We carry stores to mountain posts that trucks can't reach, and need a battery-electric cargo hexacopter for the last stretch.
Crews of two will work it from a trailer. Please propose a design that meets these needs.

1. Cargo: 20 kg, slung underneath. Our four-leg slings end in M6 D shackles (12 mm jaw, 6 mm pin). Allow for 2.5 g and for a sling that swings 30° from the vertical.
2. Endurance: 19 minutes of hover at sea level with full cargo.
3. Altitude and weather: full cargo up to 4,500 m, from -20 to +50 °C, in rain and dust.
4. Size: within 2.5 x 2.5 m with the rotors at any angle, and no higher than 400 mm on the ground. That is the trailer's deck and the shelf over it.
5. Mass: at most 32 kg ready to fly without cargo, since two people lift it.
6. Batteries: they must suit our 12-cell, 44.4 V lithium chargers. A gloved crew changes them all in three minutes, without tools or loose parts.
7. Battery failure: the loss of any one battery must not bring the aircraft down.
8. Stopping: one switch on the aircraft cuts power to all motors, even when the flight computer is dead.
9. Sling release: it needs 5 V at 2.5 A and one pulse line from the aircraft.
10. Transport: it rides over rough tracks with its batteries in, with shocks of 2.5 g in every direction.
11. Volume and cost: 150 aircraft a year, at a cost to make of no more than USD 12,000 each with batteries. Tooling must pay for itself within the first year.

**Design reasoning**

**What the brief loads**

1. **Lift.** I design for 25 kg empty, so 45 kg with cargo. Each rotor hovers at 45 x 9.81 / 6 = 74 N. Thin air, gusts and steering need a reserve, so the structure is sized for 212 N a rotor. The cargo at 2.5 g pulls 20 x 9.81 x 2.5 = 490 N, or 245 N sideways at 30°.

2. **Rotor size against the trailer.** The propellers are 740 mm. Neighbouring tips clear each other by 60 mm or more, and the swept outline is 2.21 x 2.22 m. Propellers of 600 mm would make a smaller aircraft, but hover power rises as diameter falls: 5.8 x 740 / 600 = 7.2 kW. Nineteen minutes would then take 2.3 of the 2.4 kWh chosen below, which leaves no reserve.

**Keeping six motors still on long arms**

3. **Two tridents instead of six radial arms.** A radial 30 mm tube clamped 150 mm from the centre has 700 mm free. With 1 kg at its tip it sways at about 20 Hz. I use two cross tubes, 240 mm apart, each with a middle arm and two corner arms. A corner arm is then free for 457 mm, but alone it would still sway at about 38 Hz, between the empty and the loaded hover speeds (35 and 47 Hz). Braces of 24 x 2 mm tube therefore tie each middle arm to its corner arms. The estimate is then 84 Hz, against a top rotor speed of 4,700 / 60 = 78 Hz. Folding arms lose, because the braces would block them.

4. **Tubes.** The arms are 7075 aluminium, 30 x 3.5 mm. The worst is the middle arm at its socket's mouth: 212 N x 534 mm / 1,735 mm³ = 65 MPa. Stiffness sets the wall, since 2 mm would lose a third of it. Carbon tube would save about 2 kg, but the cost aim decides for aluminium. The cross tube is 38 x 1.5 mm and sees 212 x 552 / 1,510 = 77 MPa in bending at its clamp.

5. **Corners that pass cables.** Each elbow turns 35° and carries three motor leads, so it is a hollow A356 casting. Its spigot sees 212 x 476 / 1,852 = 54 MPa in bending at full thrust, and a third of that in hover.

6. **Roots.** The tee fills the 44 mm between two 2 mm decks. The middle arm's moment, 212 N x 620 mm = 131 N m, becomes 2.9 kN in each deck. Two 6 mm dowels a face take it at about 50 MPa in shear.

**Turning the rotors without gears**

7. **Motor.** An 80 x 18 mm stator at 120 rpm/V gives 0.08 N m/A.
   - Hover needs about 2.7 N m, so 34 A. The winding holds 40 A, or 3.2 N m.
   - Full thrust needs about 7.8 N m, so 98 A. Winding and controller allow 100 A for seconds.
   - The lower 6901 bearing carries lift and preload, 104 N in hover. Doubled for axial load, against a 2.9 kN rating, that gives about 16,000 h.

**Energy in one layer**

8. **Three packs side by side.** Hover takes 5.8 kW x 0.32 h = 1.86 kWh. Three 12-cell packs of 18 Ah hold 2.40 kWh. One large battery would fail need 7. Stacking packs in two layers would add 80 mm to the 325 mm height and exceed the 400 mm limit.

9. **Changing packs.** Each pack slides in from behind, between channels, onto a floating plug. A collar enters the front plate before the contacts meet. One 6 mm bar with five captive thumb screws holds all three, and a wire keeps it with the cage.

**Power that stops on command, and not by accident**

10. **Breaker.** A contactor that needs coil current would stop six rotors if a fuse blew in flight. I use a bistable one, 240 A lasting and 600 A for 20 s, against 131 A in hover and 570 A at full thrust. The arming switch opens it without the processor.

11. **Rain, heat and frost.** The upper deck is a closed roof with sealing grommets. Controllers stand on finned sinks over windows in the lower deck. The boards are varnished as well, all but their contacts, the barometer and the buzzer. Five film heaters in each pack warm its cells in frost.

12. **Leads.** Three phase leads a motor run inside the tubes to a plug that draws out of the arm's end. The breaker's two cables run side by side under the roof, so that their fields partly cancel at the compass.

**Holding the cargo**

13. **Eyes.** Four turned eyes with 9 mm flats and 6.4 mm holes take the shackles, with their 12 mm jaws and 6 mm pins. A 3 mm cross pin carries each: even if one leg takes everything, 490 / (2 x 7.07) = 35 MPa. Trussed end plates and a front plate brace the cage against a swinging load. A separate 5 V, 5 A regulator feeds the release.

**Making**

- Decks, floor and plates: flat aluminium, laser cut, with no tooling. Brackets and pack shells are bent from sheet.
- Tubes: sawn, then drilled or notched in jigs. The joints of braces and arms are wrapped with carbon tape over a glass ply.
- Elbows, 600 a year: gravity die cast round a sand core, then milled.
- Motor bells, carriers, shafts and retainers, 900 a year each: turned. Mounts, clamps and tees: milled.
- Pack caps and lead guides, 450 to 900 a year: moulded in two-plate tools. The radome needs a smooth, closed skin, so it is moulded too.
- Window liner, inlet guard and puck cradle, 150 a year: printed in nylon powder.
- Bought: propellers, wound stators, magnets, bearings, cells, protection boards, breaker, radio, receiver, cameras, rangefinder and satellite receiver.

**Assembly and service**

1. Build the motors on their mounts. Balance the bells before they are fitted.
2. Bond and pin each trident in a flat jig, slide its braces in and wrap the joints.
3. Solder and test each cell stack on the bench, then bond it into its shell.
4. Fit posts, sinks, controllers and distribution board to the lower deck.
5. Clamp the tridents, connect the leads and lower the roof. The tube clamps bolt from below, so the roof comes off again with the tubes held.
6. Add floor, rails, end plates, autopilot case and satellite puck.
7. Fit motors and propellers, slide the packs in, close the gate and screw on its tether.

A damaged trident or pack is changed whole.

**Check against the brief**

1. Cargo: met for a straight pull of 2.5 g. If one leg takes everything, the pin sees 35 MPa, and the rail at the eye's hole about 490 x 27 x 99 / 126 / 78 mm³ = 133 MPa. The pin's soft stainless steel yields at about 120 MPa in shear, the rail's 6061-T6 at about 240 MPa in tension. The sling's swing is to be tested.
2. Endurance: to be tested. At 25 kg empty it uses 77% of the charge, and at 28 kg about 85%.
3. Altitude: to be tested. At 4,500 m full thrust falls to about 212 x 0.63 = 134 N, 1.7 times hover at 28 kg empty. Temperature, rain and dust: to be tested.
4. Size: met, 2.21 x 2.22 m and 325 mm high, against 2.5 x 2.5 m and 400 mm.
5. Mass: to be weighed. The pieces add up to an estimated 27 kg before leads and about 28 kg with them, above my 25 kg.
6. Batteries: 12 cells and 44.4 V match the chargers. But a pack stays dead until its pilot contact is made and it hears its data bus, so an adapter for each pack comes in the box. It goes between charger and pack, makes the contact and answers on the bus: to be tested. No tools, met. No loose parts, met: the screws are captive, and the gate, which comes away whole, is tethered to a post by a 150 mm wire. The wire's end on the post is 74 mm above the ground, so the gate can be laid down clear of the packs. Three minutes in gloves: to be tested, as the handle leaves 24 mm for fingers.
7. One battery lost: met in hover at sea level, with 65 A a pack, or 72 A at 28 kg empty, against 120 A. At 4,500 m it is about 90 A, and the lower voltage of nearly empty packs raises it to 90 x 44.4 / 39.6 = 101 A at 3.3 V a cell. Protection boards for 100 A would fall short, so these carry 120 A lasting, as the plugs do: to be tested. The breaker passes the whole current, 2 x 101 = 202 A. One for 200 A would fall short too, so it is one for 240 A lasting. Full thrust would draw 285 A through 250 A of fuses, so it is out of reach with a pack lost: the autopilot caps each of the other two at 250 A, since they may not share evenly. Even that is possible only in short bursts, to be tested.
8. Stopping: missed. The switch cuts the power with a dead computer, but it sits inside the ring of rotors, out of safe reach while they turn. The trade-off is that a blown coil fuse or broken lead leaves the breaker closed. A hand-held radio stop, its receiver fused and wired to the breaker apart from switch and computer, must cut the power in both cases, and keep it off until the switch has been set to SAFE. Its circuit and its receiver's place have to be worked out, and false commands in flight ruled out.
9. Release: met, 5 V at 5 A, where it needs 2.5 A, and a pulse line.
10. Transport: to be tested. A 3 mm gate would see 239 MPa and let the outer packs slide back about 6 mm in a jolt, which wears their contacts. The gate is therefore 6 mm thick: it sees 239 / 2² = 60 MPa, and the slide is 6 / 2³ = 0.75 mm. The aircraft travels switched to SAFE.
11. Volume and cost: not costed. Aluminium tube, flat sheet and few tools serve the aim. The radome's mould, for 150 parts a year, is the least sure to pay back in the first year. Before release, the parts and tools have to be priced against the USD 12,000, and the mould against printing the radomes.

Three more weak spots need measuring. The sway margin is only 7%. Thin air lets the rotors turn faster, so the controllers hold them to 4,700 rpm. The arms' vertical modes, an estimated 22 to 30 Hz, are crossed at every spool-up. The breaker's cables also leave some field at the compass, which the autopilot subtracts by the measured current.

**Still missing from the model below**

Needed before its release: the radio stop and the packs' charging adapters.

design.py (build123d, millimetres) builds the pieces and their assembly, and ends with product, the parts list, where each made piece names the folder of its shop programs. Its other words: bodies: what moves as one, the first standing still; joins: how the copies of a body hold; joints: a tree, each at 0 in the pose drawn; cables: drawn only; order: each copy with the way it comes from, and how far; show: about six seconds of the product at work; in_place: wound, tied or threaded where it sits; carries: the load of its use; yearly: how many are made in a year; spec: the ratings, loads, sizes and flows of such a product; drives: what moves each axis; tools: tool points with their payload; balances: it walks, flies, swims or balances; tolerances: datums, sizes and fits that matter, by piece. Part 1 of 4:

FILE: design.py
"""Heavy-lift cargo hexacopter: two braced tridents on a deck sandwich, six outrunners, three packs in a cage."""

import math
from functools import cache

from build123d import *


# ---- Layout
ARM_Z = 145  # axis of all tubes above the soles
CROSS_Y, ELBOW_X, ARM_ANGLE = 120, 300, 35
CORNER_REACH, MIDDLE_REACH = 532, 620  # from the cross tube's axis to the motor's
CORNER_BRACE, MIDDLE_BRACE = 315, 420  # from the cross tube's axis to the brace's
SPINS = (-1, 1, -1, 1, -1, 1)  # seen from above, 1 is anticlockwise
BLADE_ANGLES = (-22, -70, -30, -42, -59, -73)

ARM_D, ARM_WALL = 30, 3.5  # with the wraps, the motors sway at 84 Hz and more, above the rotors' top speed of 78 Hz
CROSS_D, CROSS_WALL = 38, 1.5
BRACE_D, BRACE_WALL = 24, 2
BOND, PIN_PLAY = 0.1, 0.05  # glue line; on the diameter of a pin that locates a bonded joint
ARM_PIN_AT, ARM_PIN_L = 24, 6  # from either end of an arm
LEAD_PORT_D, LEAD_PORT_X = 20, 132
M3_CLEAR, M4_CLEAR, CLINCH_HOLE = 3.4, 4.5, 4.2

# ---- Elbows, tees and wraps: a trident is bonded into one part, and is changed whole
SOCKET_BORE, SOCKET_DEPTH, LEAD_IN = ARM_D + 2 * BOND, 60, 0.5
ELBOW_SEAT, ELBOW_LEG, ELBOW_BEND, ELBOW_NECK_D, ELBOW_MOUTH_D = 15, 40, 70, 36, 33
ELBOW_NOSE, ELBOW_CROWN, ELBOW_EDGE, ELBOW_BLEND = 36, 1.5, 3, 3  # the cross tube's line runs on past the bend, and stands proud of the arm
SPIGOT_LENGTH, SPIGOT_BORE, ELBOW_THROAT, PIN_D, ELBOW_END_WALL = 40, 30, 27, 5, 4
TEE_SEAT, TEE_NOSE, TEE_W, TEE_BOLT_X, SLEEVE_D = 26, 68, 50, 20, 34
TEE_PIN_AT, TEE_LEAD_IN = 17, 1  # the pin sets the tee's place and roll on the cross tube
TEE_THREAD, TEE_DOWEL_D, TEE_DOWEL_AT, TEE_DOWEL_DEEP = 9.5, 6, 22, 8  # the dowels pass the arms' moment into the decks
CLAMP_X, CLAMP_W, CLAMP_L, CLAMP_BOLT_Y, CLAMP_GAP = 176, 16, 60, 25, 1  # the gap lets two halves squeeze their tube
WRAP_T, WRAP_LIP, WRAP_TAPER, WRAP_BLEND = 1, 0.3, 18, 6  # its plies drop off toward each end
WRAP_ARM, WRAP_BRACE = 70, 75  # its reach each way along the arm, and along the brace, from where their axes meet
FRAME_PIN_D = 3
PLASTIC_PLAY, DRAFT = 0.3, 0.55  # on the diameter of a plastic seat; in degrees
BUSH_BORE, BUSH_FLANGE, BUSH_BARB, TEE_BUSH_L, ARM_BUSH_L = 20, 1.5, 0.3, 8, 20
MOTOR_PLUG_D, MOTOR_PLUG_X, MOTOR_PLUG_PIN_R = 20.6, (-18, 22), 5  # mated, from the motor's axis; it draws out with the bush that grips it

# ---- Motor mount
MOUNT_L, MOUNT_W, MOUNT_PLATE_Z, MOTOR_Z = 42, 46, 14, 19
STRAP_W, STRAP_H, STRAP_R, STRAP_SCREW_Y, STRAP_THREAD = 8, 14, 18, 19, 12
PILOT_D, PILOT_H, DOWEL_D, DOWEL_L, DOWEL_TOP = 26, 1.5, 4, 8, 19.5
MOTOR_CIRCLE, MOTOR_SCREW_ANGLE, MOTOR_THREAD = 40, 70, 9

# ---- Motor, z from its base
MOTOR_D, MOTOR_H, BELL_EDGE, NECK_D, NECK_Z, NECK_BLEND = 88, 35, 3, 34, 46, 2
BASE_D, BASE_H, RECESS_H = 84, 3.5, 5
STATOR_D, STATOR_BORE, STATOR_Z, STATOR_H, SLOTS, TOOTH_W = 80, 52, 8.5, 18, 36, 2.6
SHOULDER_D, CARRIER_H, TUBE_D = 56, 27.5, 30
WELL_D, WELL_Z, DRAIN_D = 47, 14, 6
BASE_VENT, BASE_VENT_R, BASE_VENTS, NOTCH_W = (8, 26), 34, (60, 120, 180, 240, 300), 18
COIL_W, COIL_OVER, COIL_R = 5, 3, (30, 38.5)
POLES, AIR_GAP, MAGNET_W = 42, 0.5, 5
RING_BORE, RING_Z, BELL_SPIGOT, BELL_INSIDE, BELL_UNDER = 85, (5, 30), 3, 81, 31
BELL_VENTS, BELL_VENT_R, SPOKE_W, VENT_CORNER = 6, (20, 38), 6, 3.5
BEARING_BORE, BEARING_D, BEARING_W, INNER_RING_D, OUTER_RING_BORE = 12, 24, 6, 15.8, 16.4  # 6901
BEARING_Z, BEARING_LAND, BEARING_SEAT = (6, CARRIER_H - BEARING_W), 22, BEARING_D + 0.03  # F7, for retaining compound
SHIM_H, HUB_LAND_D = 0.8, 15.5  # the wave washer as fitted
JOURNAL_D = BEARING_BORE - 0.02  # 12 f5: 0.008 to 0.024 of play, so that the washer can slide the inner ring
WIRE_PITCH, PHASE_END_R, PHASE_SLOPE = 4.2, 31, 30  # the phase leads side by side; where they leave the winding, and how steeply
LEAD_GUIDE_R, LEAD_GUIDE_W, LEAD_GUIDE_EAR, LEAD_GUIDE_SCREW = (31.5, 35, 40.5, 46), 35, 2.5, (35.5, 13.5)  # ears, cheeks, roof and mouth begin at these radii
LEAD_GUIDE_ROOM = 3 * WIRE_PITCH + 0.6
SHAFT_SEAT_D, SHAFT_PRESS, SHAFT_HEAD_D, SHAFT_HEAD_H = 12.5, 0.03, 15, 2.5
RETAINER_H, SHAFT_THREAD = 3.8, 12

# ---- Propeller 29 x 13 in; hub face of 10 mm pilot and four M4 on 23 mm
PROP_PILOT, PROP_CIRCLE, HUB_D, HUB_H, PROP_PLATE_D, PROP_PLATE_H = 10, 23, 38, 4.2, 34, 2.5
BLADE_LAND, BLADE_CAMBER = 0.9, 0.06
BLADE = [  # radius, chord ahead of the pitch axis, chord behind it, blade angle, thickness
    (0, 18, 18, 0, 4), (25, 18, 18, 0, 4), (50, 18, 20, 9, 4.3), (75, 18, 32, 20, 4.4), (100, 18, 44, 22, 4.4), (150, 18, 44, 17, 4.2),
    (200, 16, 39, 13.5, 3.9), (250, 14, 33, 11.5, 3.4), (300, 11, 26, 10, 2.8), (345, 6, 21, 9, 2.2), (370, -6, 17, 8.5, 1.6)]

DECK_T, DECK_GAP, SHEET_T = 2, 44, 1.5
DECK_X, UPPER_DECK_Y, SHEET_CORNER, EAR_ROOT = 194, 125, 4, 20
DECK_SEAL_W = 10  # foam between the upper deck and the cross tubes
WEB_X, WEB_Y, TAB_W, TAB_Y, TAB_PLAY = 188, 100, 24, 64, 0.4
WEB_VENT_D, WEB_VENT_PITCH, WEB_VENTS = 6, 10, 15  # at the heat sinks' level, under the boards
FOOT_D, FOOT_H, STUB_D, STUB_H, STUB_X, EYE_X = 12, 3, 14, 13, 172, 90  # the outer stubs are the feet; the inner ones, clear of the ground, the cargo's eyes
STUB_FLATS, STUB_EYE, STUB_EYE_Z = 9, 6.4, 6  # for the 12 mm jaw and pin of an M6 D shackle
STUD_D, STUD_L = 8, 8.5
RAIL_W, RAIL_H, RAIL_Y = 14, 9, 110
POST_W, PACK_PITCH = 10, 126
GUIDE_WALL, GUIDE_PLAY, GUIDE_SCREW_Y = 1, 0.5, 70  # channels from post to post
FRONT_SCREW_Z, END_SCREW_Z = (44, 74), (54, 98)
FLOOR_WINDOW, FLOOR_WINDOW_Y = (70, 86), 50  # two under each pack
FRONT_BAND, FRONT_STRAP, FRONT_SLANT, FRONT_HANGER = (36, 72), 18, 10, (26, 44)  # the modules' band, z; the straps on the posts; a hanger's foot and head
END_WINDOWS = [[(-101, 62), (-46, 88), (-46, 112), (-101, 112)], [(18, 70), (101, 104), (101, 112), (18, 112)],  # corners (y, z)
               [(48, 34), (101, 34), (101, 88), (48, 66)], [(-84, 56), (-12, 56), (-12, 80), (-34, 80)]]
RADIO_WINDOWS = [[(-101, 104), (-16, 50), (-16, 112), (-101, 112)], [(-101, 34), (-22, 34), (-101, 84)], [(10, 90), (64, 90), (101, 104), (101, 112), (10, 112)],
                 [(64, 34), (101, 34), (101, 92), (64, 78)], [(-4, 34), (54, 34), (54, 46), (-4, 46)]]
WINDOW_CORNER = 3
MODULE_W, MODULE_H, MODULE_DEEP, MODULE_Z, MODULE_SCREW_X = 48, 27, 28, 53, 20
MODULE_WINDOW, MODULE_POCKET, MODULE_STEP, MODULE_CORNER = (31, 18), (34, 22), 12, 3.5
MODULE_NOTCH, MODULE_LEAD_X, MODULE_LEAD_Y, PLUG_FLOAT = (26, 13), 9, 21, 0.5
DATA_LEAD_X, DATA_LEAD_Y, DATA_LEAD_Z, DATA_TIE_Y = 2, 25.5, 80, -82  # the packs' CAN lead, from plug to plug
BAR_L, BAR_H, BAR_T, BAR_Z, BAR_SCREW_X = 148, 9, 3, 90, 45
GATE_H, GATE_T, FERRULE_D = 24, 6, 8  # at half the thickness, the outer packs would slide back 6 mm in a jolt
TETHER_D, TETHER_EYE, TETHER_RISE, TETHER_BEND = 1.5, (8, 2), 36, 18  # the gate's wire; its eyes' diameter and thickness; its arch

# ---- Packs
PACK_W, PACK_H, PACK_FRONT, SHELL_W, SHELL_T, SHELL_BEND = 115, 80, -112.5, 112, 0.5, 1
CAP_FLANGE, CAP_WALL, CAP_NOSE, FRONT_CAP_L, REAR_CAP_L = 3, 2, 1.5, 20, 11
HANDLE_D, HANDLE_SPAN, HANDLE_OUT, HANDLE_Y, HANDLE_THREAD = 8, 88, 32, -14, 9
CELLS, CELL_T, CELL_H, CELL_L, CELL_TAB, CELL_PAD = 12, 8, 77, 196, 8, 1
CELL_GROUP, HEATER_T = 3, 3  # foam-backed heaters before, between and behind the groups take 9 mm of swelling
TAB_T, TAB_H, TAB_Z, TAB_SLOT = 0.4, 22, 18, (1.2, 24)  # a cell's two tabs, above and below its middle, and their plated slots
PACK_BOARD, PACK_SWITCH, PACK_SWITCH_Z, PACK_FUSE, PACK_FUSE_X = (104, 2, 70), (76, 3.5, 18), 45, (7.3, 4.2, 5.8), (22, 31)
TAB_BOARD_T, BUSH_X, PACK_BUSH, PACK_BUSH_SPIGOT = 1.6, 46.5, (8, 6), 5.6  # the bushes carry the stack's two poles to the protection board
SOCKET_NOSE, SOCKET_FLANGE, SOCKET_SCREW_Y = (24, 11), (28, 32, 5), 12
CONTACT_D, CONTACT_X, CONTACT_L = 6, 6, 10
SIGNAL_D, SIGNAL_PITCH, SIGNAL_L = 1, 2.4, (7, 7, 7, 4)  # CAN high, low and ground; the pilot, which makes last and breaks first
COLLAR, COLLAR_L, COLLAR_LEAD_IN, COLLAR_PLAY = (29, 16), 15, 1.5, 0.8  # finds the front plate before the contacts meet, and holds the pack's front end

# ---- Electronics between the decks
# Press-fit terminals by their thread: side, height, pins a side, length of the screw in them
TERMINALS = {4: (9, 7, 4, 5), 6: (13, 16, 5, 7.5), 8: (18, 10, 7, 8)}
PRESS_PITCH, PRESS_HOLE_D, PRESS_PIN_L = 2.54, 1.5, 3.5  # square pins, 1.6 over the corners, which bite into the plating; drawn round at the hole's size
LUGS = {4: (16, 6, 3.4, 5), 6: (22, 7.6, 4.5, 6), 8: (30, 12, 6.6, 8)}  # in their boots: reach, barrel, its axis and the head's top over the seat
LUG_PALM, TERMINAL_HEAD_D = 2, 14  # at the breaker
ESC_X, ESC_PITCH, ESC_L, ESC_W, ESC_T = 119, 52, 128, 48, 1.6
ESC_HOLE_X, ESC_HOLE_Y, ESC_PHASE_X, ESC_PHASE_Y, ESC_SUPPLY_X, ESC_SIGNAL_Y = (-14.5, 46), 20, 58, 14, -59, 17.5
SINK_X, SINK_H, SINK_LEG, SINK_BASE, FINS, FIN_T, PAD_T = (-18.5, 50), 10, 8, 2.5, 6, 1.5, 0.7
PDB_W, PDB_L, PDB_T, PDB_LIFT, PDB_HOLE_Y = 76, 168, 2.4, 12, (26, 77)
OUTLET_X, OUTLET_Y = 31, 7
INLET_X, INLET_Y = (9, 16.5), (-76, -58, -40)  # for the middle pack and the outer ones; the middle pack's row, then the inner and the outer leads'
BREAKER_STUDS = [(-11, -11, -25), (-11, 11, -35)]  # to the breaker and back from it: x, y, the lug's angle
PDB_HARNESS, PDB_COIL, PDB_ARMING, PDB_CARGO = {"A": (-16, 28), "B": (2, 25)}, (18.5, 27), (-19, 38), (18, 12)
SPACER_AT, SPACER_D = (72, 86), 7
LEAD_WINDOW, MIDDLE_WINDOW, SINK_WINDOW = (52, 55, 5), (48, 40), (50, 28)
CLIP_RISE, CLIP_X, CLIP_Y = 4, 178, -106  # a tied lead's axis over the deck; the ties on the upper deck, and under the lower
WINDOW_LINER_T, WINDOW_LINER_PAST = 1, 3  # the liner's wall, and how far it reaches beyond the lugs
SHIELD_T, SHIELD_PLAY, SHIELD_RAMP, SHIELD_RIB, SHIELD_RIB_X = 1.5, 1, 30, (3, 8), (45, 84, 146)  # the guard over the packs; its ribs' thickness, and their length ahead of the ramp
SHIELD_SCREW_Y, SHIELD_BOSS_D, SHIELD_SEAT, SHIELD_HOLE, SHIELD_RECESS = (-96, -26), 10, 5, 4, 7

# ---- On the upper deck
LEG_Y, LEG_FOOT, LEG_W, LEG_TOP_W, LEG_H, LEG_SCREW_X, FOOT_SCREW = 54, 18, 50, 30, 119, 20, 11
STAY_X, STAY_Z, STAY_TAB, STAY_SCREW = 19, (26, 84), 18, (11, 22)  # the web between the legs, z over the deck: the puck sways at over 110 Hz, above the rotors' top speed
PUCK_D, PUCK_Z, PUCK_H, PUCK_WALL, PUCK_EDGE, CRADLE_T, GNSS_D = 90, ARM_Z + 140, 40, 2, 6, 4, 68
PUCK_LUG, PUCK_SCREW, PUCK_LEAD, EARTH_R, EARTH_ANGLE = (26, 10, 14), (7, -7), (-22, 0), 28, 135
PUCK_DRAFT, PUCK_SPIGOT_H = 2, 5  # the radome is bonded and sealed over a spigot
PUCK_GATE, PUCK_GATE_RELIEF = (0, (PUCK_D - PUCK_WALL) / 2), (2.5, 1)  # the scar on the radome's rim, and its pocket in the cradle
HOOK_T, HOOK_ROOT, HOOK_GAP, HOOK_W, HOOK_BEND = 4, 13, 7, 7, 20  # the hooked brackets beside the puck: half the root, the throat, the finger, the back's radius
HOOK_Z = (-13, 6, 16, 28)  # over the puck's underside: tip, throat, shoulder and peak
PILOT_X, TRAY, DAMPER_AT, DAMPER_D, DAMPER_H = -32, (90, 78), (40, 20), 9, 10  # autopilot
CASE, CASE_WALL, CASE_SCREW = (72, 76, 26), 2, (31.5, 33.5)
FC_L, FC_W, FC_T, FC_LIFT, FC_HOLE = 62, 58, 1.6, 5, (19, 25)
PORT_Y, SERVICE_AT, SERVICE_D, CASE_VENT_D = (14.5, -2.5, -16.5), (8, 23), 16, 4
FC_PORTS = dict(zip(("A", "B", "radio", "receiver", "puck", "range"), [(edge, y) for edge in (-1, 1) for y in PORT_Y]))
BRACKET_AT, BRACKET_W, BRACKET_H, BUTTON_Z = (-48, -78), 28, 40, 22
BREAKER_AT, BREAKER_CASE, BREAKER_SLOPE, BREAKER_RIDGE = (64, -24), (49, 42, 22), 28, (16, 49)  # a flat case that lies aslant, down from its ridge (x, z)
BREAKER_TAPS, BREAKER_TAP_UNDER, BREAKER_SCREW_X = (14, 38), 16, 10  # in each side, down the slope and under the top face
BREAKER_BRACKET_L, BREAKER_CHEEK_OVER = 36, 5
BREAKER_SEAT, BREAKER_HOLE_X = (28, 11, 40.5), 32  # its terminals, on the side away from the compass, and the holes under them
HARNESS_HOLE, COIL_HOLE, ARMING_HOLE, MAIN_HOLE_D, SMALL_HOLE_D = (-92, 13), (60, 27), (-48, -44), 18, 12  # lugs and plugs pass them
GROMMET_LIP, GROMMET_PITCH, BOOT_H = 1.5, 5, (9, 18)  # between a grommet's two leads; over the deck, a boot's sleeve begins and ends
RADIO, RADIO_AT, RADIO_FINS, RADIO_FIN = (12, 62, 32), (25, 68), 8, (1.5, 5.5, 3)  # size, and y, z on its plate; a fin's thickness, pitch and height
COAX_PORTS, LEAD_PORTS = [(4, 16, 90), (22, 16, 90), (25, -16, -90)], [(-31, -10, 180), (-3, -16, -90)]  # from the radio's middle: y, z, the way it points
COAX_PLUG, LEAD_PLUG, PORT_L = (6.35, 9, 14), (8, 11, 24), 5  # thread, nut, length: SMA and M8
CAMERA, CAMERA_AT, CAMERA_LENS = (12, 32, 20), (24, 144), (14, 10)  # on the left shear web
LAMP_D, LAMP_H, LAMP_AT = 14, 12, (-3, 100)
FLOW, FLOW_AT, FLOW_SCREW_Y, FLOW_LENS, FLOW_SOCKET = (34, 20, 18), (-74, -30), 6, (10, 2), (7, 8)  # the pale camera under the floor; its socket's x, and its drop
RECEIVER, RECEIVER_AT, RANGER, RANGER_AT = (10, 44, 26), (16, 48), (18, 34, 22), (-50, 40)
REGULATOR, REGULATOR_AT = (14, 44, 26), (-14, 98)  # of the cargo's release
UNIT_SCREW_Y, RADIO_COVER_SCREW, FRONT_LANE, REAR_LANE, CARGO_LANE = 12, (26, 11), -72, 44, 20
RADIO_TIES, CARGO_LOOP = (76, 118), [(76, 134), (87, 67)]  # z on the radio plate; (x, z) inboard of the right clamp
TUBE_TIE_X, TIE_W, TIE_T = 200, 3.6, 1  # pale ties round the front cross tube, outside its clamps

# ---- Sizes that follow
RAIL_Z = FOOT_H + STUB_H
FLOOR_Z = RAIL_Z + RAIL_H
PACK_Z = FLOOR_Z + SHEET_T
LOWER_TOP, UPPER_Z = ARM_Z - DECK_GAP / 2, ARM_Z + DECK_GAP / 2
LOWER_Z, UPPER_TOP = LOWER_TOP - DECK_T, UPPER_Z + DECK_T
POST_H, CAGE_Y = LOWER_Z - PACK_Z, RAIL_Y + POST_W / 2
POST_X = [PACK_PITCH * k for k in (-1.5, -0.5, 0.5, 1.5)]
PACK_X = [PACK_PITCH * k for k in (-1, 0, 1)]
TETHER_X = (POST_X[2] + PACK_X[2]) / 2, POST_X[3]  # its eyes, on the gate and on a rear post
PACK_L = CAGE_Y - PACK_FRONT
COVER_W, SHELL_H = SHELL_W + 2 * (SHELL_T + BOND), PACK_H - SHELL_T - SHELL_BEND
GROUP_PITCH, HEATERS = CELL_GROUP * CELL_T + HEATER_T, CELLS // CELL_GROUP + 1
GUIDE_L = 2 * (RAIL_Y - GUIDE_PLAY) - POST_W
CROSS_HALF = ELBOW_X - ELBOW_LEG
SPIGOT_D = CROSS_D - 2 * CROSS_WALL - 2 * BOND
PIN_AT = ELBOW_LEG + SPIGOT_LENGTH / 2
ARM_BORE = ARM_D - 2 * ARM_WALL
STRAP_X = (MOUNT_L - STRAP_W) / 2
HUB_Z, SHAFT_HEAD_Z = CARRIER_H + SHIM_H, NECK_Z - SHAFT_HEAD_H - 0.2
ESC_Z, PDB_Z = LOWER_TOP + SINK_H, LOWER_TOP + PDB_LIFT
SHIELD_H, INLET_DROP = LOWER_Z - PACK_Z - PACK_H - SHIELD_PLAY, LOWER_Z - PDB_Z + TERMINALS[6][1] + LUGS[6][2]  # under the lower deck: the guard's underside, the pack leads' axis
STAY_W = 2 * (LEG_Y - DECK_T)
TRAY_Z = UPPER_TOP + DAMPER_H
FC_Z = TRAY_Z + DECK_T + FC_LIFT
LOW = (Align.CENTER, Align.CENTER, Align.MIN)
HIGH = (Align.CENTER, Align.CENTER, Align.MAX)
SIDES = (1, -1)


def polar(r, angle):
    return r * math.cos(math.radians(angle)), r * math.sin(math.radians(angle))


def four(x, y):
    return [(x, y), (-x, y), (-x, -y), (x, -y)]


BRACE_FROM = Vector(0, CROSS_Y + MIDDLE_BRACE)
BRACE_RUN = Vector(ELBOW_X, CROSS_Y) + Vector(polar(CORNER_BRACE, ARM_ANGLE)) - BRACE_FROM
BRACE_ANGLE = math.degrees(math.atan2(BRACE_RUN.Y, BRACE_RUN.X))
CORNER_MITRE, MIDDLE_MITRE = ARM_ANGLE - BRACE_ANGLE, 90 - BRACE_ANGLE  # between a brace and its arms
CORNER_ARM_LENGTH = CORNER_REACH + ARM_PIN_AT - ELBOW_SEAT
MIDDLE_ARM_LENGTH = MIDDLE_REACH + ARM_PIN_AT - TEE_SEAT
MOTOR_SCREWS = four(*polar(MOTOR_CIRCLE / 2, MOTOR_SCREW_ANGLE))
DRAINS = [(s * (TUBE_D + WELL_D) / 4, 0) for s in SIDES]
PROP_SCREWS = [polar(PROP_CIRCLE / 2, 45 + 90 * k) for k in range(4)]
TEE_BOLTS, CLAMP_BOLTS = ([p for s in SIDES for p in four(x, CROSS_Y + s * CLAMP_BOLT_Y)] for x in (TEE_BOLT_X, CLAMP_X))
TEE_DOWELS = [(0, half * CROSS_Y + s * TEE_DOWEL_AT) for half in SIDES for s in SIDES]
POSTS = [(x, s * RAIL_Y) for s in (-1, 1) for x in POST_X]
STUBS, EYES = ([(s * x, side * RAIL_Y) for side in (-1, 1) for s in SIDES] for x in (STUB_X, EYE_X))
STUD_X = [s * x for x in (EYE_X, STUB_X) for s in SIDES]
LEAD_GUIDE_SCREWS = [(LEAD_GUIDE_SCREW[0], s * LEAD_GUIDE_SCREW[1]) for s in SIDES]
SHIELD_SCREWS = [(s * x, y) for x in SHIELD_RIB_X[::2] for y in SHIELD_SCREW_Y for s in SIDES]
ESC_HOLES = [(x, s * ESC_HOLE_Y) for x in ESC_HOLE_X for s in SIDES]
ESC_BOLTS = [(s * (ESC_X + x), row * ESC_PITCH + y) for s in SIDES for row in (-1, 0, 1) for x, y in ESC_HOLES]
PDB_HOLES = [p for y in PDB_HOLE_Y for p in four(OUTLET_X, y)]
GUIDE_SCREWS = [(x, s * GUIDE_SCREW_Y) for x in POST_X for s in SIDES]
FLOW_SCREWS = [(POST_X[1], FLOW_AT[1] + s * FLOW_SCREW_Y) for s in SIDES]  # their heads lie in a pack guide
GUIDE_HOLES = [s * GUIDE_SCREW_Y for s in SIDES] + [y for _, y in FLOW_SCREWS]
PHASES = [(ESC_PHASE_X, j * ESC_PHASE_Y) for j in (-1, 0, 1)]
ESC_ROWS = [(0, 1), (0, 0), (1, -1), (1, 1), (1, 0), (0, -1)]  # for each rotor: the half of the deck, and the row there
OUTLETS = [(SIDES[half] * OUTLET_X, SIDES[half] * (row * ESC_PITCH + pole * OUTLET_Y), 180 * half) for half, row in ESC_ROWS for pole in SIDES]  # x, y, the lug's angle
# Each pack's plus, then its minus: the lead's x at the module, and x, y and the lug's angle of its inlet
INLETS = [(side * PACK_PITCH + pole * MODULE_LEAD_X, side * INLET_X[1], INLET_Y[1 + (pole == side)], 90 - 90 * side) if side else (pole * MODULE_LEAD_X, pole * INLET_X[0], INLET_Y[0], -90)
          for side in (-1, 0, 1) for pole in SIDES]
BREAKER_SCREWS = [(BREAKER_AT[0] + s * BREAKER_SCREW_X, BREAKER_AT[1]) for s in SIDES]
BREAKER_SIDE_SCREWS = [tuple(Vector(BREAKER_RIDGE) - Vector(polar(down, BREAKER_SLOPE)) + Vector(polar(BREAKER_TAP_UNDER, BREAKER_SLOPE - 90)))[:2] for down in BREAKER_TAPS]
BREAKER_BRACKET_W = BREAKER_CASE[1] + 2 * DECK_T
BREAKER_HOLES = [(BREAKER_AT[0] + BREAKER_HOLE_X, BREAKER_AT[1] + s * BREAKER_SEAT[1]) for s in SIDES]
DAMPERS = [(PILOT_X + x, y) for x, y in four(*DAMPER_AT)]
LEG_SCREWS = four(LEG_SCREW_X, LEG_Y - DECK_T + FOOT_SCREW)
STAY_SCREWS = [(STAY_X - STAY_SCREW[0], sum(STAY_Z) / 2 + s * STAY_SCREW[1]) for s in SIDES]
BRACKET_SCREWS = [(BRACKET_AT[0] + s * (BRACKET_W / 2 - 5), BRACKET_AT[1] + FOOT_SCREW) for s in SIDES]


def turn(*points):
    """Revolves the half section (r, z) about Z into the part being built."""
    with BuildSketch(Plane.XZ) as section:
        Polygon(*points, align=None)
    revolve(section.sketch, Axis.Z)


def drill(points, d, start, end, plane=Plane.XY, point=False):
    """Holes along the plane's normal from start to end; a blind one ends in the drill's point."""
    way = math.copysign(1, end - start)
    with BuildSketch(Plane.XZ, mode=Mode.PRIVATE) as section:
        Polygon((0, start), (d / 2, start), (d / 2, end), (0, end + way * 0.3 * d * point), align=None)
    tool = revolve(section.sketch, Axis.Z, mode=Mode.PRIVATE)
    add([plane * Pos(*p) * tool for p in points], mode=Mode.SUBTRACT)


def ring(outside, bore, height):
    with BuildPart() as piece:
        turn((bore / 2, 0), (outside / 2, 0), (outside / 2, height), (bore / 2, height))
    return piece.part


# ================================================================ Propellers, bought
def blade_row(r):
    """The BLADE table between its rows, on curves that don't overshoot."""
    rates = [[(v - u) / (b[0] - a[0]) for u, v in zip(a, b)] for a, b in zip(BLADE, BLADE[1:])]
    slopes = [rates[0], *([2 * p * q / (p + q) if p * q > 0 else 0 for p, q in zip(a, b)] for a, b in zip(rates, rates[1:])), rates[-1]]
    k = min(sum(row[0] <= r for row in BLADE), len(BLADE) - 1) - 1
    h = BLADE[k + 1][0] - BLADE[k][0]
    t = (r - BLADE[k][0]) / h
    return [(1 + 2 * t) * (1 - t) ** 2 * a + t * (1 - t) ** 2 * h * p + t * t * (3 - 2 * t) * b + t * t * (t - 1) * h * q
            for a, b, p, q in zip(BLADE[k], BLADE[k + 1], slopes[k], slopes[k + 1])][1:]


def blade_point(x, u, side):
    """The point u of the chord behind the leading edge at station x; side 1 is the back, -1 the face, 0 the camber line."""
    ahead, behind, angle, thick = blade_row(min(abs(x), BLADE[-1][0]))
    chord, foil, v = ahead + behind, min(angle / BLADE[-1][3], 1), min(max(u, 0), 1)
    fullness = foil * 2.6 * math.sqrt(v) * (1 - v) + (1 - foil) * math.sqrt(4 * v * (1 - v))
    y = ahead - u * chord
    z = y * math.tan(math.radians(angle)) + foil * BLADE_CAMBER * chord * 4 * u * (1 - u) + side * (BLADE_LAND + (thick - BLADE_LAND) * fullness) / 2
    return Vector(x, y * (1 if x >= 0 else -1), z)


BLADE_STATIONS = [BLADE[-1][0] * k / 20 for k in range(-20, 21)]


def blade_section(x):
    steps = [(1 - math.cos(math.pi * k / 10)) / 2 for k in range(11)]
    back, face = (sorted((blade_point(x, u, side) for u in steps), key=lambda p: p.Y) for side in SIDES)
    curves = [Edge.make_spline(points, parameters=list(range(11))) for points in (back, face[::-1])]
    return Wire([curves[0], Edge.make_line(back[-1], face[-1]), curves[1], Edge.make_line(face[0], back[0])])


@cache
def make_propeller_ccw():
    with BuildPart() as piece:
        add(Solid.make_loft([blade_section(x) for x in BLADE_STATIONS]))
        turn((0, -HUB_H / 2), (HUB_D / 2 - 0.3, -HUB_H / 2), (HUB_D / 2, 0), (HUB_D / 2 - 0.3, HUB_H / 2), (0, HUB_H / 2))
        drill([(0, 0)], PROP_PILOT, HUB_H, -HUB_H)
        drill(PROP_SCREWS, M4_CLEAR, HUB_H, -HUB_H)
    return piece.part


@cache
def make_propeller_cw():
    return mirror(make_propeller_ccw(), Plane.XZ)


@cache
def make_hub_plate():
    with BuildPart() as plate:
        with BuildSketch():
            Circle(PROP_PLATE_D / 2)
            Circle(PROP_PILOT / 2 + 0.25, mode=Mode.SUBTRACT)
        extrude(amount=PROP_PLATE_H)
        drill(PROP_SCREWS, M4_CLEAR, PROP_PLATE_H, 0)
    return plate.part


# ================================================================ Motor
def carrier_outline():
    return [(PILOT_D / 2, 0), (BASE_D / 2 - 2, 0), (BASE_D / 2, 2), (BASE_D / 2, BASE_H), (SHOULDER_D / 2, BASE_H), (SHOULDER_D / 2, STATOR_Z),
            (STATOR_BORE / 2 - 0.03, STATOR_Z), (STATOR_BORE / 2 - 0.03, CARRIER_H - LEAD_IN), (STATOR_BORE / 2 - 0.03 - LEAD_IN, CARRIER_H)]


def base_vents():
    with BuildSketch(mode=Mode.PRIVATE) as vents:
        for angle in BASE_VENTS:
            SlotArc(Edge.make_circle(BASE_VENT_R, start_angle=angle - BASE_VENT[1] / 2, end_angle=angle + BASE_VENT[1] / 2), BASE_VENT[0])
        with Locations((BASE_VENT_R - BASE_VENT[0] / 2, 0)):  # the phase leads leave here
            RectangleRounded(BASE_D / 4, NOTCH_W, VENT_CORNER, align=(Align.MIN, Align.CENTER))
    return vents.sketch


@cache
def make_stator_carrier():
    seat, land, lower, upper = BEARING_SEAT / 2, BEARING_LAND / 2, BEARING_Z[0] + BEARING_W, BEARING_Z[1]
    with BuildPart() as carrier:
        turn(*carrier_outline(), (seat + LEAD_IN, CARRIER_H), (seat, CARRIER_H - LEAD_IN), (seat, upper), (land, upper), (land, lower), (seat, lower),
             (seat, RECESS_H + LEAD_IN), (seat + LEAD_IN, RECESS_H), (PILOT_D / 2, RECESS_H))
        with BuildSketch(Plane.XY.offset(WELL_Z)):
            Circle(WELL_D / 2)
            Circle(TUBE_D / 2, mode=Mode.SUBTRACT)
        extrude(amount=CARRIER_H, mode=Mode.SUBTRACT)
        extrude(base_vents(), BASE_H, dir=(0, 0, 1), mode=Mode.SUBTRACT)
        drill(MOTOR_SCREWS, 4, 0, MOTOR_THREAD)
        drill(MOTOR_SCREWS, 3.3, 0, WELL_Z)
        drill(DRAINS, DRAIN_D, 0, WELL_Z)
        drill(LEAD_GUIDE_SCREWS, 3, 0, BASE_H)
    return carrier.part


def phase_z(r):
    """The phase leads' axis over the motor's base, at that radius."""
    return STATOR_Z - COIL_OVER - (r - PHASE_END_R) * math.tan(math.radians(PHASE_SLOPE))


def roof_z(r):
    return phase_z(r) + WIRE_PITCH / 2 / math.cos(math.radians(PHASE_SLOPE))


@cache
def make_lead_guide():
    """Fills the carrier's notch: the phase leads are bedded in silicone between its cheeks, under a roof that lies between them and the turning ring."""
    (ears, cheeks, roof, mouth), width = LEAD_GUIDE_R, NOTCH_W - PLASTIC_PLAY
    with BuildPart() as guide:
        with BuildSketch():
            with Locations(((ears + roof) / 2, 0)):
                RectangleRounded(roof - ears, LEAD_GUIDE_W, 2)
            with Locations(((cheeks + mouth) / 2, 0)):
                Rectangle(mouth - cheeks, width)
        extrude(amount=-LEAD_GUIDE_EAR)
        with BuildSketch():
            with Locations(((cheeks + mouth) / 2, 0)):
                Rectangle(mouth - cheeks, width)
        extrude(amount=BASE_H, taper=2 * DRAFT)
        with BuildSketch(Plane.XZ):
            Polygon((cheeks, BASE_H), (cheeks, -LEAD_GUIDE_EAR), (mouth, -LEAD_GUIDE_EAR), (mouth, roof_z(mouth)), (roof, roof_z(roof)), (roof, BASE_H), align=None)
        extrude(amount=LEAD_GUIDE_ROOM / 2, both=True, mode=Mode.SUBTRACT)
        drill(LEAD_GUIDE_SCREWS, M3_CLEAR, 0, -LEAD_GUIDE_EAR)
    return guide.part


@cache
def make_stator_core():
    with BuildPart() as core:
        with BuildSketch():
            Circle(STATOR_D / 2)
            with PolarLocations(COIL_R[0] - 0.5, SLOTS, start_angle=180 / SLOTS):
                Polygon((0, -1.25), (9.2, -2.05), (9.5, -0.8), (11, -0.8), (11, 0.8), (9.5, 0.8), (9.2, 2.05), (0, 1.25), align=None, mode=Mode.SUBTRACT)
            Circle(STATOR_BORE / 2, mode=Mode.SUBTRACT)
        extrude(amount=STATOR_H)
    return core.part


@cache
def make_winding():
    """Thirty-six coils and the ring of links between them."""
    with BuildPart() as winding:
        with BuildSketch(Plane.YZ.offset(COIL_R[0]), mode=Mode.PRIVATE) as turns:
            with Locations((0, STATOR_H / 2)):
                Rectangle(COIL_W, STATOR_H + 2 * COIL_OVER)
                Rectangle(TOOTH_W + 0.3, STATOR_H, mode=Mode.SUBTRACT)
        coil = extrude(turns.sketch, COIL_R[1] - COIL_R[0], mode=Mode.PRIVATE)
        turn((COIL_R[0] - 1, -COIL_OVER + 0.5), (COIL_R[0] + 1, -COIL_OVER + 0.5), (COIL_R[0] + 1, -0.5), (COIL_R[0] - 1, -0.5))
        with PolarLocations(0, SLOTS):
            add(coil)
    return winding.part


@cache
def make_magnet_ring():
    inside, outside = STATOR_D / 2 + AIR_GAP, RING_BORE / 2 - 0.05
    with BuildPart() as magnets:
        with BuildSketch():
            Circle(outside)
            Circle(inside, mode=Mode.SUBTRACT)
            with PolarLocations(inside, POLES):
                Rectangle(2.4, math.tau * inside / POLES - MAGNET_W, mode=Mode.SUBTRACT)
        extrude(amount=STATOR_H)
    return magnets.part


@cache
def make_back_ring():
    return ring(MOTOR_D, RING_BORE, RING_Z[1] - RING_Z[0])


def bell_vents():
    with BuildSketch(mode=Mode.PRIVATE) as vents:
        Circle(BELL_VENT_R[1])
        Circle(BELL_VENT_R[0], mode=Mode.SUBTRACT)
        with PolarLocations(MOTOR_D / 4, BELL_VENTS):
            Rectangle(MOTOR_D / 2, SPOKE_W, mode=Mode.SUBTRACT)
        fillet(vents.vertices(), VENT_CORNER)
    return vents.sketch


@cache
def make_bell():
    seat, spigot, rim = SHAFT_SEAT_D / 2, RING_BORE / 2 - 0.03, RING_Z[1]
    with BuildPart() as bell:
        with BuildSketch(Plane.XZ) as section:
            Polygon((seat, HUB_Z), (HUB_LAND_D / 2, HUB_Z), (HUB_LAND_D / 2, BELL_UNDER), (BELL_INSIDE / 2, BELL_UNDER), (BELL_INSIDE / 2, rim - BELL_SPIGOT),
                    (spigot - LEAD_IN, rim - BELL_SPIGOT), (spigot, rim - BELL_SPIGOT + LEAD_IN), (spigot, rim), (MOTOR_D / 2, rim), (MOTOR_D / 2, MOTOR_H),
                    (NECK_D / 2, MOTOR_H), (NECK_D / 2, NECK_Z), (SHAFT_HEAD_D / 2 + 0.2, NECK_Z), (SHAFT_HEAD_D / 2 + 0.2, SHAFT_HEAD_Z),
                    (seat + LEAD_IN, SHAFT_HEAD_Z), (seat, SHAFT_HEAD_Z - LEAD_IN), align=None)
            fillet(section.vertices().sort_by_distance((MOTOR_D / 2, MOTOR_H))[0], BELL_EDGE)
            fillet(section.vertices().sort_by_distance((NECK_D / 2, MOTOR_H))[0], NECK_BLEND)
        revolve(axis=Axis.Z)
        extrude(Pos(0, 0, BELL_UNDER) * bell_vents(), MOTOR_H - BELL_UNDER, dir=(0, 0, 1), mode=Mode.SUBTRACT)
        drill(PROP_SCREWS, 4, NECK_Z, BELL_UNDER)
    return bell.part


def shaft_outline():
    """From the retainer's end to the propeller's pilot, (r, z)."""
    journal, seat, pilot = JOURNAL_D / 2, (SHAFT_SEAT_D + SHAFT_PRESS) / 2, PROP_PILOT / 2 - 0.03
    low, head, top = BEARING_Z[0], SHAFT_HEAD_Z, NECK_Z + HUB_H + PROP_PLATE_H
    return [(journal - LEAD_IN, low), (journal, low + LEAD_IN), (journal, HUB_Z + 0.5), (seat, HUB_Z + 1.5), (seat, head), (SHAFT_HEAD_D / 2, head),
            (SHAFT_HEAD_D / 2, head + SHAFT_HEAD_H), (pilot, head + SHAFT_HEAD_H), (pilot, top - LEAD_IN), (pilot - LEAD_IN, top)]


@cache
def make_motor_shaft():
    outline = shaft_outline()
    with BuildPart() as shaft:
        turn((0, outline[0][1]), *outline, (0, outline[-1][1]))
        drill([(0, 0)], 5, BEARING_Z[0], BEARING_Z[0] + SHAFT_THREAD)
        drill([(0, 0)], 4.2, BEARING_Z[0], BEARING_Z[0] + SHAFT_THREAD + 3, point=True)
    return shaft.part


@cache
def make_retainer():
    sink = 11.2 / 2  # ISO 10642 M5
    with BuildPart() as retainer:
        turn((sink, 0), (INNER_RING_D / 2, 0), (INNER_RING_D / 2, RETAINER_H), (2.75, RETAINER_H), (2.75, sink - 2.75))
    return retainer.part


@cache
def make_motor_mount():
    with BuildPart() as mount:
        with Locations((0, 0, CLAMP_GAP / 2)):
            Box(MOUNT_L, MOUNT_W, MOTOR_Z - CLAMP_GAP / 2, align=LOW)
        Box(MOUNT_L - 2 * STRAP_W, MOUNT_W, MOUNT_PLATE_Z, align=LOW, mode=Mode.SUBTRACT)
        with Locations((0, 0, MOTOR_Z)):
            Cylinder(PILOT_D / 2 - 0.05, PILOT_H, align=LOW)
        drill([(0, 0)], ARM_D, -MOUNT_L, MOUNT_L, Plane.YZ)
        drill([(0, 0)], DOWEL_D + BOND, DOWEL_TOP, 0)
        drill(MOTOR_SCREWS, M4_CLEAR, MOTOR_Z, 0)
        drill(four(STRAP_X, STRAP_SCREW_Y), 3, 0, STRAP_THREAD)
        drill(four(STRAP_X, STRAP_SCREW_Y), 2.5, 0, MOTOR_Z)
    return mount.part


@cache
def make_mount_strap():
    """Lies flat: X across the arm, Y up, Z along it."""
    with BuildPart() as strap:
        with BuildSketch() as outline:
            Circle(STRAP_R)
            Rectangle(MOUNT_W, 2 * STRAP_H)
            fillet([v for v in outline.vertices() if abs(v.X) < STRAP_R], 3.2)
            Circle(ARM_D / 2, mode=Mode.SUBTRACT)
            split(bisect_by=Plane.XZ.offset(CLAMP_GAP / 2))
        extrude(amount=STRAP_W)
        drill([(s * STRAP_SCREW_Y, STRAP_W / 2) for s in SIDES], M3_CLEAR, 0, STRAP_R, Plane.XZ)
    return strap.part


# ================================================================ Tridents
def tube(d, wall, start, end):
    with BuildSketch(Plane.YZ.offset(start)) as section:
        Circle(d / 2)
        Circle(d / 2 - wall, mode=Mode.SUBTRACT)
    extrude(section.sketch, end - start)


def spun(points):
    with BuildPart(mode=Mode.PRIVATE) as body:
        turn(*points)
    return body.part


def along(angle, x=0):
    """A plane through that place on the X axis, its normal at angle from it."""
    return Plane((x, 0, 0), x_dir=(0, 0, -1), z_dir=(*polar(1, angle), 0))


def arm(length):
    """A pin at each end sets its roll, so that the motor stands level; the root's lies where bending strains the tube least."""
    with BuildPart() as piece:
        tube(ARM_D, ARM_WALL, 0, length)
        drill([(ARM_PIN_AT, 0)], DOWEL_D + BOND, -ARM_D, 0, Plane.XZ)
        drill([(length - ARM_PIN_AT, 0)], DOWEL_D + BOND, ARM_D, -ARM_D)
    return piece.part


@cache
def make_corner_arm():
    return arm(CORNER_ARM_LENGTH)


@cache
def make_middle_arm():
    return arm(MIDDLE_ARM_LENGTH)


MITRES = [(0, MIDDLE_MITRE), (BRACE_RUN.length, CORNER_MITRE)]  # where each arm's axis crosses the brace's, and its angle


@cache
def make_brace():
    """Each end is notched to sit on its arm. The origin is on the middle arm's axis."""
    with BuildPart() as brace:
        tube(BRACE_D, BRACE_WALL, 0, BRACE_RUN.length)
        for x, angle in MITRES:
            drill([(0, 0)], ARM_D + 2 * BOND, -2 * ARM_D, 2 * ARM_D, along(angle, x))
    return brace.part


@cache
def make_cross_tube():
    """The lead ports face -Y, toward the body."""
    with BuildPart() as cross:
        tube(CROSS_D, CROSS_WALL, -CROSS_HALF, CROSS_HALF)
        drill([(s * (ELBOW_X - PIN_AT), 0) for s in SIDES], PIN_D + BOND, CROSS_D, -CROSS_D)
        drill([(s * LEAD_PORT_X, 0) for s in SIDES], LEAD_PORT_D, 0, CROSS_D, Plane.XZ)
        drill([(0, 0)], ARM_BORE, -CROSS_D, CROSS_D, Plane.XZ)
        drill([(TEE_PIN_AT, 0)], DOWEL_D + PIN_PLAY, CROSS_D, 0)
    return cross.part


def arm_socket(seat, angle=0):
    """The bore that an arm is bonded into, with its shoulder at seat, and the hole for its pin"""
    mouth, bore = seat + SOCKET_DEPTH, SOCKET_BORE / 2
    add(along(angle) * spun([(0, seat), (bore, seat), (bore, mouth - LEAD_IN), (bore + LEAD_IN, mouth), (0, mouth)]), mode=Mode.SUBTRACT)
    drill([(seat + ARM_PIN_AT, 0)], DOWEL_D + BOND, -CROSS_D, 0, Plane.XZ.rotated((0, 0, angle)))


def elbow_body(stock=0):
    """X runs outward along the cross tube, from where the arm's axis meets it; stock is left on the spigot."""
    r, spigot, end = CROSS_D / 2, SPIGOT_D / 2 + stock, -ELBOW_LEG - SPIGOT_LENGTH
    tangent, mouth = ELBOW_BEND * math.tan(math.radians(ARM_ANGLE / 2)), ELBOW_SEAT + SOCKET_DEPTH
    with BuildPart(mode=Mode.PRIVATE) as body:
        with BuildSketch() as barrel:
            Polygon((end, 0), (end, spigot - LEAD_IN), (end + LEAD_IN, spigot), (-ELBOW_LEG - stock, spigot), (-ELBOW_LEG, r), (ELBOW_NOSE - ELBOW_CROWN, r), (ELBOW_NOSE, 0), align=None)
            fillet(barrel.vertices().sort_by_distance((ELBOW_NOSE, r))[0], ELBOW_EDGE)
        revolve(axis=Axis.X)
        with BuildSketch(Plane.YZ.offset(-tangent)):
            Circle(ELBOW_NECK_D / 2)
        revolve(axis=Axis((-tangent, ELBOW_BEND, 0), (0, 0, 1)), revolution_arc=ARM_ANGLE)
        add(along(ARM_ANGLE) * spun([(0, tangent), (ELBOW_NECK_D / 2, tangent), (ELBOW_MOUTH_D / 2, mouth), (0, mouth)]))
        fillet(body.edges().filter_by(GeomType.BSPLINE), ELBOW_BLEND)
    return body.part


def elbow_core():
    """The leads' way, cored from the spigot's end to the socket's mouth"""
    end, nose = ELBOW_LEG + SPIGOT_LENGTH, ELBOW_NOSE - ELBOW_CROWN - ELBOW_END_WALL
    with BuildPart(mode=Mode.PRIVATE) as core:
        with BuildSketch(Plane.YZ.offset(-end)):
            Circle(SPIGOT_BORE / 2)
        extrude(amount=end + nose)
        fillet(core.edges().sort_by(Axis.X)[-1], ELBOW_BLEND)
        with BuildSketch(along(ARM_ANGLE)):
            Circle(ELBOW_THROAT / 2)
        extrude(amount=ELBOW_SEAT + SOCKET_DEPTH)
    return core.part


@cache
def make_elbow():
    with BuildPart() as elbow:
        add(elbow_body())
        add(elbow_core(), mode=Mode.SUBTRACT)
        arm_socket(ELBOW_SEAT, ARM_ANGLE)
        drill([(-PIN_AT, 0)], PIN_D + BOND, CROSS_D, -CROSS_D)
    return elbow.part

@cache
def make_tee():
    """X along the arm, Y along the cross tube."""
    with BuildPart() as tee:
        Box(CLAMP_L, TEE_W, DECK_GAP)
        add(along(0) * spun([(0, 0), (CROSS_D / 2, 0), (CROSS_D / 2, TEE_NOSE), (SLEEVE_D / 2, TEE_NOSE), (SLEEVE_D / 2, TEE_SEAT + SOCKET_DEPTH), (0, TEE_SEAT + SOCKET_DEPTH)]))
        arm_socket(TEE_SEAT)
        drill([(0, 0)], CROSS_D + 2 * BOND, TEE_W, -TEE_W, Plane.XZ)
        chamfer(tee.edges(Select.LAST).filter_by(GeomType.CIRCLE).sort_by(Axis.Y)[0], TEE_LEAD_IN)
        drill([(0, TEE_PIN_AT)], DOWEL_D + PIN_PLAY, -DECK_GAP, 0)
        drill([(0, 0)], ARM_BORE, TEE_SEAT + 1, -CLAMP_L, Plane.YZ)
        for s in SIDES:
            face = s * DECK_GAP / 2
            drill(four(CLAMP_BOLT_Y, TEE_BOLT_X), 4, face, face - s * TEE_THREAD)
            drill(four(CLAMP_BOLT_Y, TEE_BOLT_X), 3.3, face, face - s * (TEE_THREAD + 2.5), point=True)
            drill([(t * TEE_DOWEL_AT, 0) for t in SIDES], TEE_DOWEL_D + BOND, face, face - s * TEE_DOWEL_DEEP)
    return tee.part


def clamp_half(hole):
    """Lies flat: X across the tube, Y up, Z along it"""
    with BuildPart() as clamp:
        with BuildSketch():
            with Locations((0, CLAMP_GAP / 2)):
                Rectangle(CLAMP_L, (DECK_GAP - CLAMP_GAP) / 2, align=(Align.CENTER, Align.MIN))
            Circle(CROSS_D / 2, mode=Mode.SUBTRACT)
        extrude(amount=CLAMP_W)
        drill([(s * CLAMP_BOLT_Y, CLAMP_W / 2) for s in SIDES], hole, 0, -DECK_GAP, Plane.XZ)
    return clamp.part


@cache
def make_tube_clamp():
    return clamp_half(M4_CLEAR)


@cache
def make_clamp_cap():
    """Tapped through: bolted from below, so that the upper deck comes off with the tubes still clamped."""
    return clamp_half(4)


def wrap(*angles):
    """Carbon tape and epoxy, wound round an arm and its notched braces in the jig, over a ply of glass and a fillet of the same resin; drawn as cured."""
    plies = lambda d, end: [(d / 2 + WRAP_T, end - WRAP_TAPER), (d / 2 + WRAP_LIP, end), (0, end)]
    with BuildPart() as piece:
        add(along(0) * spun([(r, -z) for r, z in plies(ARM_D, WRAP_ARM)[::-1]] + plies(ARM_D, WRAP_ARM)))
        for angle in angles:
            add(along(angle) * spun([(0, 0), (BRACE_D / 2 + WRAP_T, 0), *plies(BRACE_D, WRAP_BRACE)]))
            fillet(piece.edges(Select.NEW).filter_by(GeomType.BSPLINE), WRAP_BLEND)
        drill([(0, 0)], ARM_D, -WRAP_ARM, WRAP_ARM, along(0))
        for angle in angles:
            drill([(0, 0)], BRACE_D, 0, WRAP_BRACE, along(angle))
    return piece.part


@cache
def make_corner_wrap():
    return wrap(180 - CORNER_MITRE)


@cache
def make_middle_wrap():
    return wrap(MIDDLE_MITRE, -MIDDLE_MITRE)


# ================================================================ Decks and cage
def holes(points, d):
    with Locations(*points):
        Circle(d / 2, mode=Mode.SUBTRACT)


def windows(points, w, h, r=8):
    with Locations(*points):
        RectangleRounded(w, h, r, mode=Mode.SUBTRACT)


def deck_outline(half_width):
    with BuildSketch(mode=Mode.PRIVATE) as outline:
        Rectangle(2 * DECK_X, 2 * half_width)
        Rectangle(TEE_W + 8, 2 * CROSS_Y + CLAMP_L + 4)
        with Locations(*[(s * CLAMP_X, 0) for s in SIDES]):
            Rectangle(2 * (DECK_X - CLAMP_X), 2 * CROSS_Y + CLAMP_L + 4)
        fillet([v for v in outline.vertices() if abs(v.Y) > CROSS_Y + CLAMP_L / 2], SHEET_CORNER)
        fillet([v for v in outline.vertices() if abs(abs(v.Y) - half_width) < 0.01 and abs(v.X) < CLAMP_X], EAR_ROOT)
        holes(TEE_BOLTS + CLAMP_BOLTS + four(*SPACER_AT), M4_CLEAR)
        holes(TEE_DOWELS, TEE_DOWEL_D + 0.2)
        with Locations(*four(WEB_X, TAB_Y)):
            Rectangle(DECK_T + TAB_PLAY, TAB_W + TAB_PLAY, mode=Mode.SUBTRACT)
    return outline.sketch


def lower_deck_flat():
    with BuildSketch(mode=Mode.PRIVATE) as flat:
        add(deck_outline(CAGE_Y))
        holes(POSTS, M4_CLEAR)
        holes(ESC_BOLTS + PDB_HOLES, M3_CLEAR)
        windows([(0, s * INLET_Y[1]) for s in SIDES], *LEAD_WINDOW)
        windows([(s * (ESC_X + sum(SINK_X) / 2), row * ESC_PITCH) for s in SIDES for row in (-1, 0, 1)], *SINK_WINDOW)
        windows([(0, 0)], *MIDDLE_WINDOW)
    return flat.sketch


@cache
def make_lower_deck():
    with BuildPart() as deck:
        extrude(lower_deck_flat(), DECK_T, dir=(0, 0, 1))
        drill(SHIELD_SCREWS, 3, 0, DECK_T)
    return deck.part


@cache
def make_window_liner():
    """Covers the lead window's edge, and the deck over the inlet lugs; z = 0 is the deck's underside"""
    (w, h, r), (reach, boot, *_), wall, past = LEAD_WINDOW, LUGS[6], WINDOW_LINER_T, WINDOW_LINER_PAST
    with BuildPart() as liner:
        with BuildSketch():
            with Locations((0, INLET_Y[1])):
                RectangleRounded(w + 3 * wall, h + 3 * wall, r)
            with Locations((0, (INLET_Y[1] + INLET_Y[2]) / 2)):
                RectangleRounded(2 * (INLET_X[1] + reach + past), INLET_Y[2] - INLET_Y[1] + boot + 2 * wall, 2)
            with Locations((0, INLET_Y[0])):
                RectangleRounded(2 * INLET_X[0] + boot + 2 * wall, 2 * (reach + past - wall), 2)
        extrude(amount=-wall)
        with BuildSketch():
            with Locations((0, INLET_Y[1])):
                RectangleRounded(w - PLASTIC_PLAY, h - PLASTIC_PLAY, r)
        extrude(amount=DECK_T + wall)
        with BuildSketch():
            with Locations((0, INLET_Y[1])):
                RectangleRounded(w - PLASTIC_PLAY - 2 * wall, h - PLASTIC_PLAY - 2 * wall, r - wall)
        extrude(amount=2 * DECK_T, both=True, mode=Mode.SUBTRACT)
    return liner.part


@cache
def make_inlet_guard():
    """An insulating roof over the packs, under the inlet lugs and their leads; its ramps press a lifted pack down. z = 0 is its underside"""
    back, (thick, ahead) = SHIELD_SCREW_Y[1], SHIELD_RIB
    with BuildPart() as guard:
        with BuildSketch():
            with Locations((0, (PACK_FRONT + back) / 2)):
                RectangleRounded(2 * SHIELD_RIB_X[-1] + SHIELD_BOSS_D, back - PACK_FRONT, 2)
            windows(POSTS[1:3], POST_W + 3, POST_W + 3, 1)
        extrude(amount=SHIELD_T)
        with BuildSketch(*[Plane.YZ.offset(s * x) for x in SHIELD_RIB_X for s in SIDES]):
            nose = back + (SHIELD_H - SHIELD_T) / math.tan(math.radians(SHIELD_RAMP))
            Polygon((back - ahead, 0), (back, 0), (nose, SHIELD_H - SHIELD_T), (nose, SHIELD_H), (back - ahead, SHIELD_H), align=None)
        extrude(amount=thick / 2, both=True)
        with Locations(*SHIELD_SCREWS):
            Cylinder(SHIELD_BOSS_D / 2, SHIELD_H, align=LOW)
        with BuildSketch(Plane.YZ):  # the rear bosses share the ramps' slope
            Polygon((back, 0), (nose, 0), (nose, SHIELD_H - SHIELD_T), align=None)
        extrude(amount=DECK_X, both=True, mode=Mode.SUBTRACT)
        drill(SHIELD_SCREWS, SHIELD_RECESS, 0, SHIELD_H - SHIELD_SEAT)
        drill(SHIELD_SCREWS, SHIELD_HOLE, 0, SHIELD_H)
    return guard.part


@cache
def make_upper_deck():
    """The roof of the electronics bay."""
    with BuildPart() as deck:
        with BuildSketch():
            add(deck_outline(UPPER_DECK_Y))
            holes(DAMPERS + LEG_SCREWS + BRACKET_SCREWS, M3_CLEAR)
            holes(BREAKER_SCREWS, M4_CLEAR)
            holes([*BREAKER_HOLES, HARNESS_HOLE, COIL_HOLE], MAIN_HOLE_D)
            holes([ARMING_HOLE], SMALL_HOLE_D)
        extrude(amount=DECK_T)
    return deck.part


@cache
def make_shear_web():
    with BuildPart() as web:
        with BuildSketch():
            with Locations((0, -TAB_PLAY / 2)):  # clear of the upper deck, which bears on the clamps
                Rectangle(2 * WEB_Y, DECK_GAP - TAB_PLAY)
            with Locations(*[(s * TAB_Y, 0) for s in SIDES]):
                Rectangle(TAB_W, DECK_GAP + 2 * DECK_T)
            holes([((n - (WEB_VENTS - 1) / 2) * WEB_VENT_PITCH, WEB_VENT_D - DECK_GAP / 2) for n in range(WEB_VENTS)], WEB_VENT_D)
            holes([(s * UNIT_SCREW_Y - CAMERA_AT[0], CAMERA_AT[1] - ARM_Z) for s in SIDES], M3_CLEAR)
        extrude(amount=DECK_T)
    return web.part


@cache
def make_cage_floor():
    """A ladder: the packs slide on its rungs, beside the guides."""
    with BuildPart() as floor:
        with BuildSketch():
            RectangleRounded(2 * DECK_X, 2 * CAGE_Y, 1)
            holes(POSTS, M4_CLEAR)
            holes(GUIDE_SCREWS + FLOW_SCREWS, M3_CLEAR)
            windows([(x, s * FLOOR_WINDOW_Y) for x in PACK_X for s in SIDES], *FLOOR_WINDOW)
        extrude(amount=SHEET_T)
    return floor.part


def cage_end(openings, screws):
    """An open truss that braces the cage's end. X is the aircraft's y, Y its z."""
    with BuildPart() as plate:
        with BuildSketch():
            with Locations((0, (FLOOR_Z + LOWER_TOP) / 2)):
                RectangleRounded(2 * CAGE_Y, LOWER_TOP - FLOOR_Z, SHEET_CORNER)
            holes([(s * RAIL_Y, z) for s in SIDES for z in END_SCREW_Z], M4_CLEAR)
            holes(screws, M3_CLEAR)
        extrude(amount=SHEET_T)
        with BuildSketch() as cut:
            for corners in openings:
                Polygon(*corners, align=None)
            fillet(cut.vertices(), WINDOW_CORNER)
        extrude(amount=SHEET_T, mode=Mode.SUBTRACT)
    return plate.part


@cache
def make_end_plate():
    return cage_end(END_WINDOWS, [(y + s * UNIT_SCREW_Y, z) for y, z in (RECEIVER_AT, RANGER_AT, REGULATOR_AT) for s in SIDES])


@cache
def make_radio_plate():
    return cage_end(RADIO_WINDOWS, [LAMP_AT] + [(RADIO_AT[0] + s * UNIT_SCREW_Y, RADIO_AT[1]) for s in SIDES])
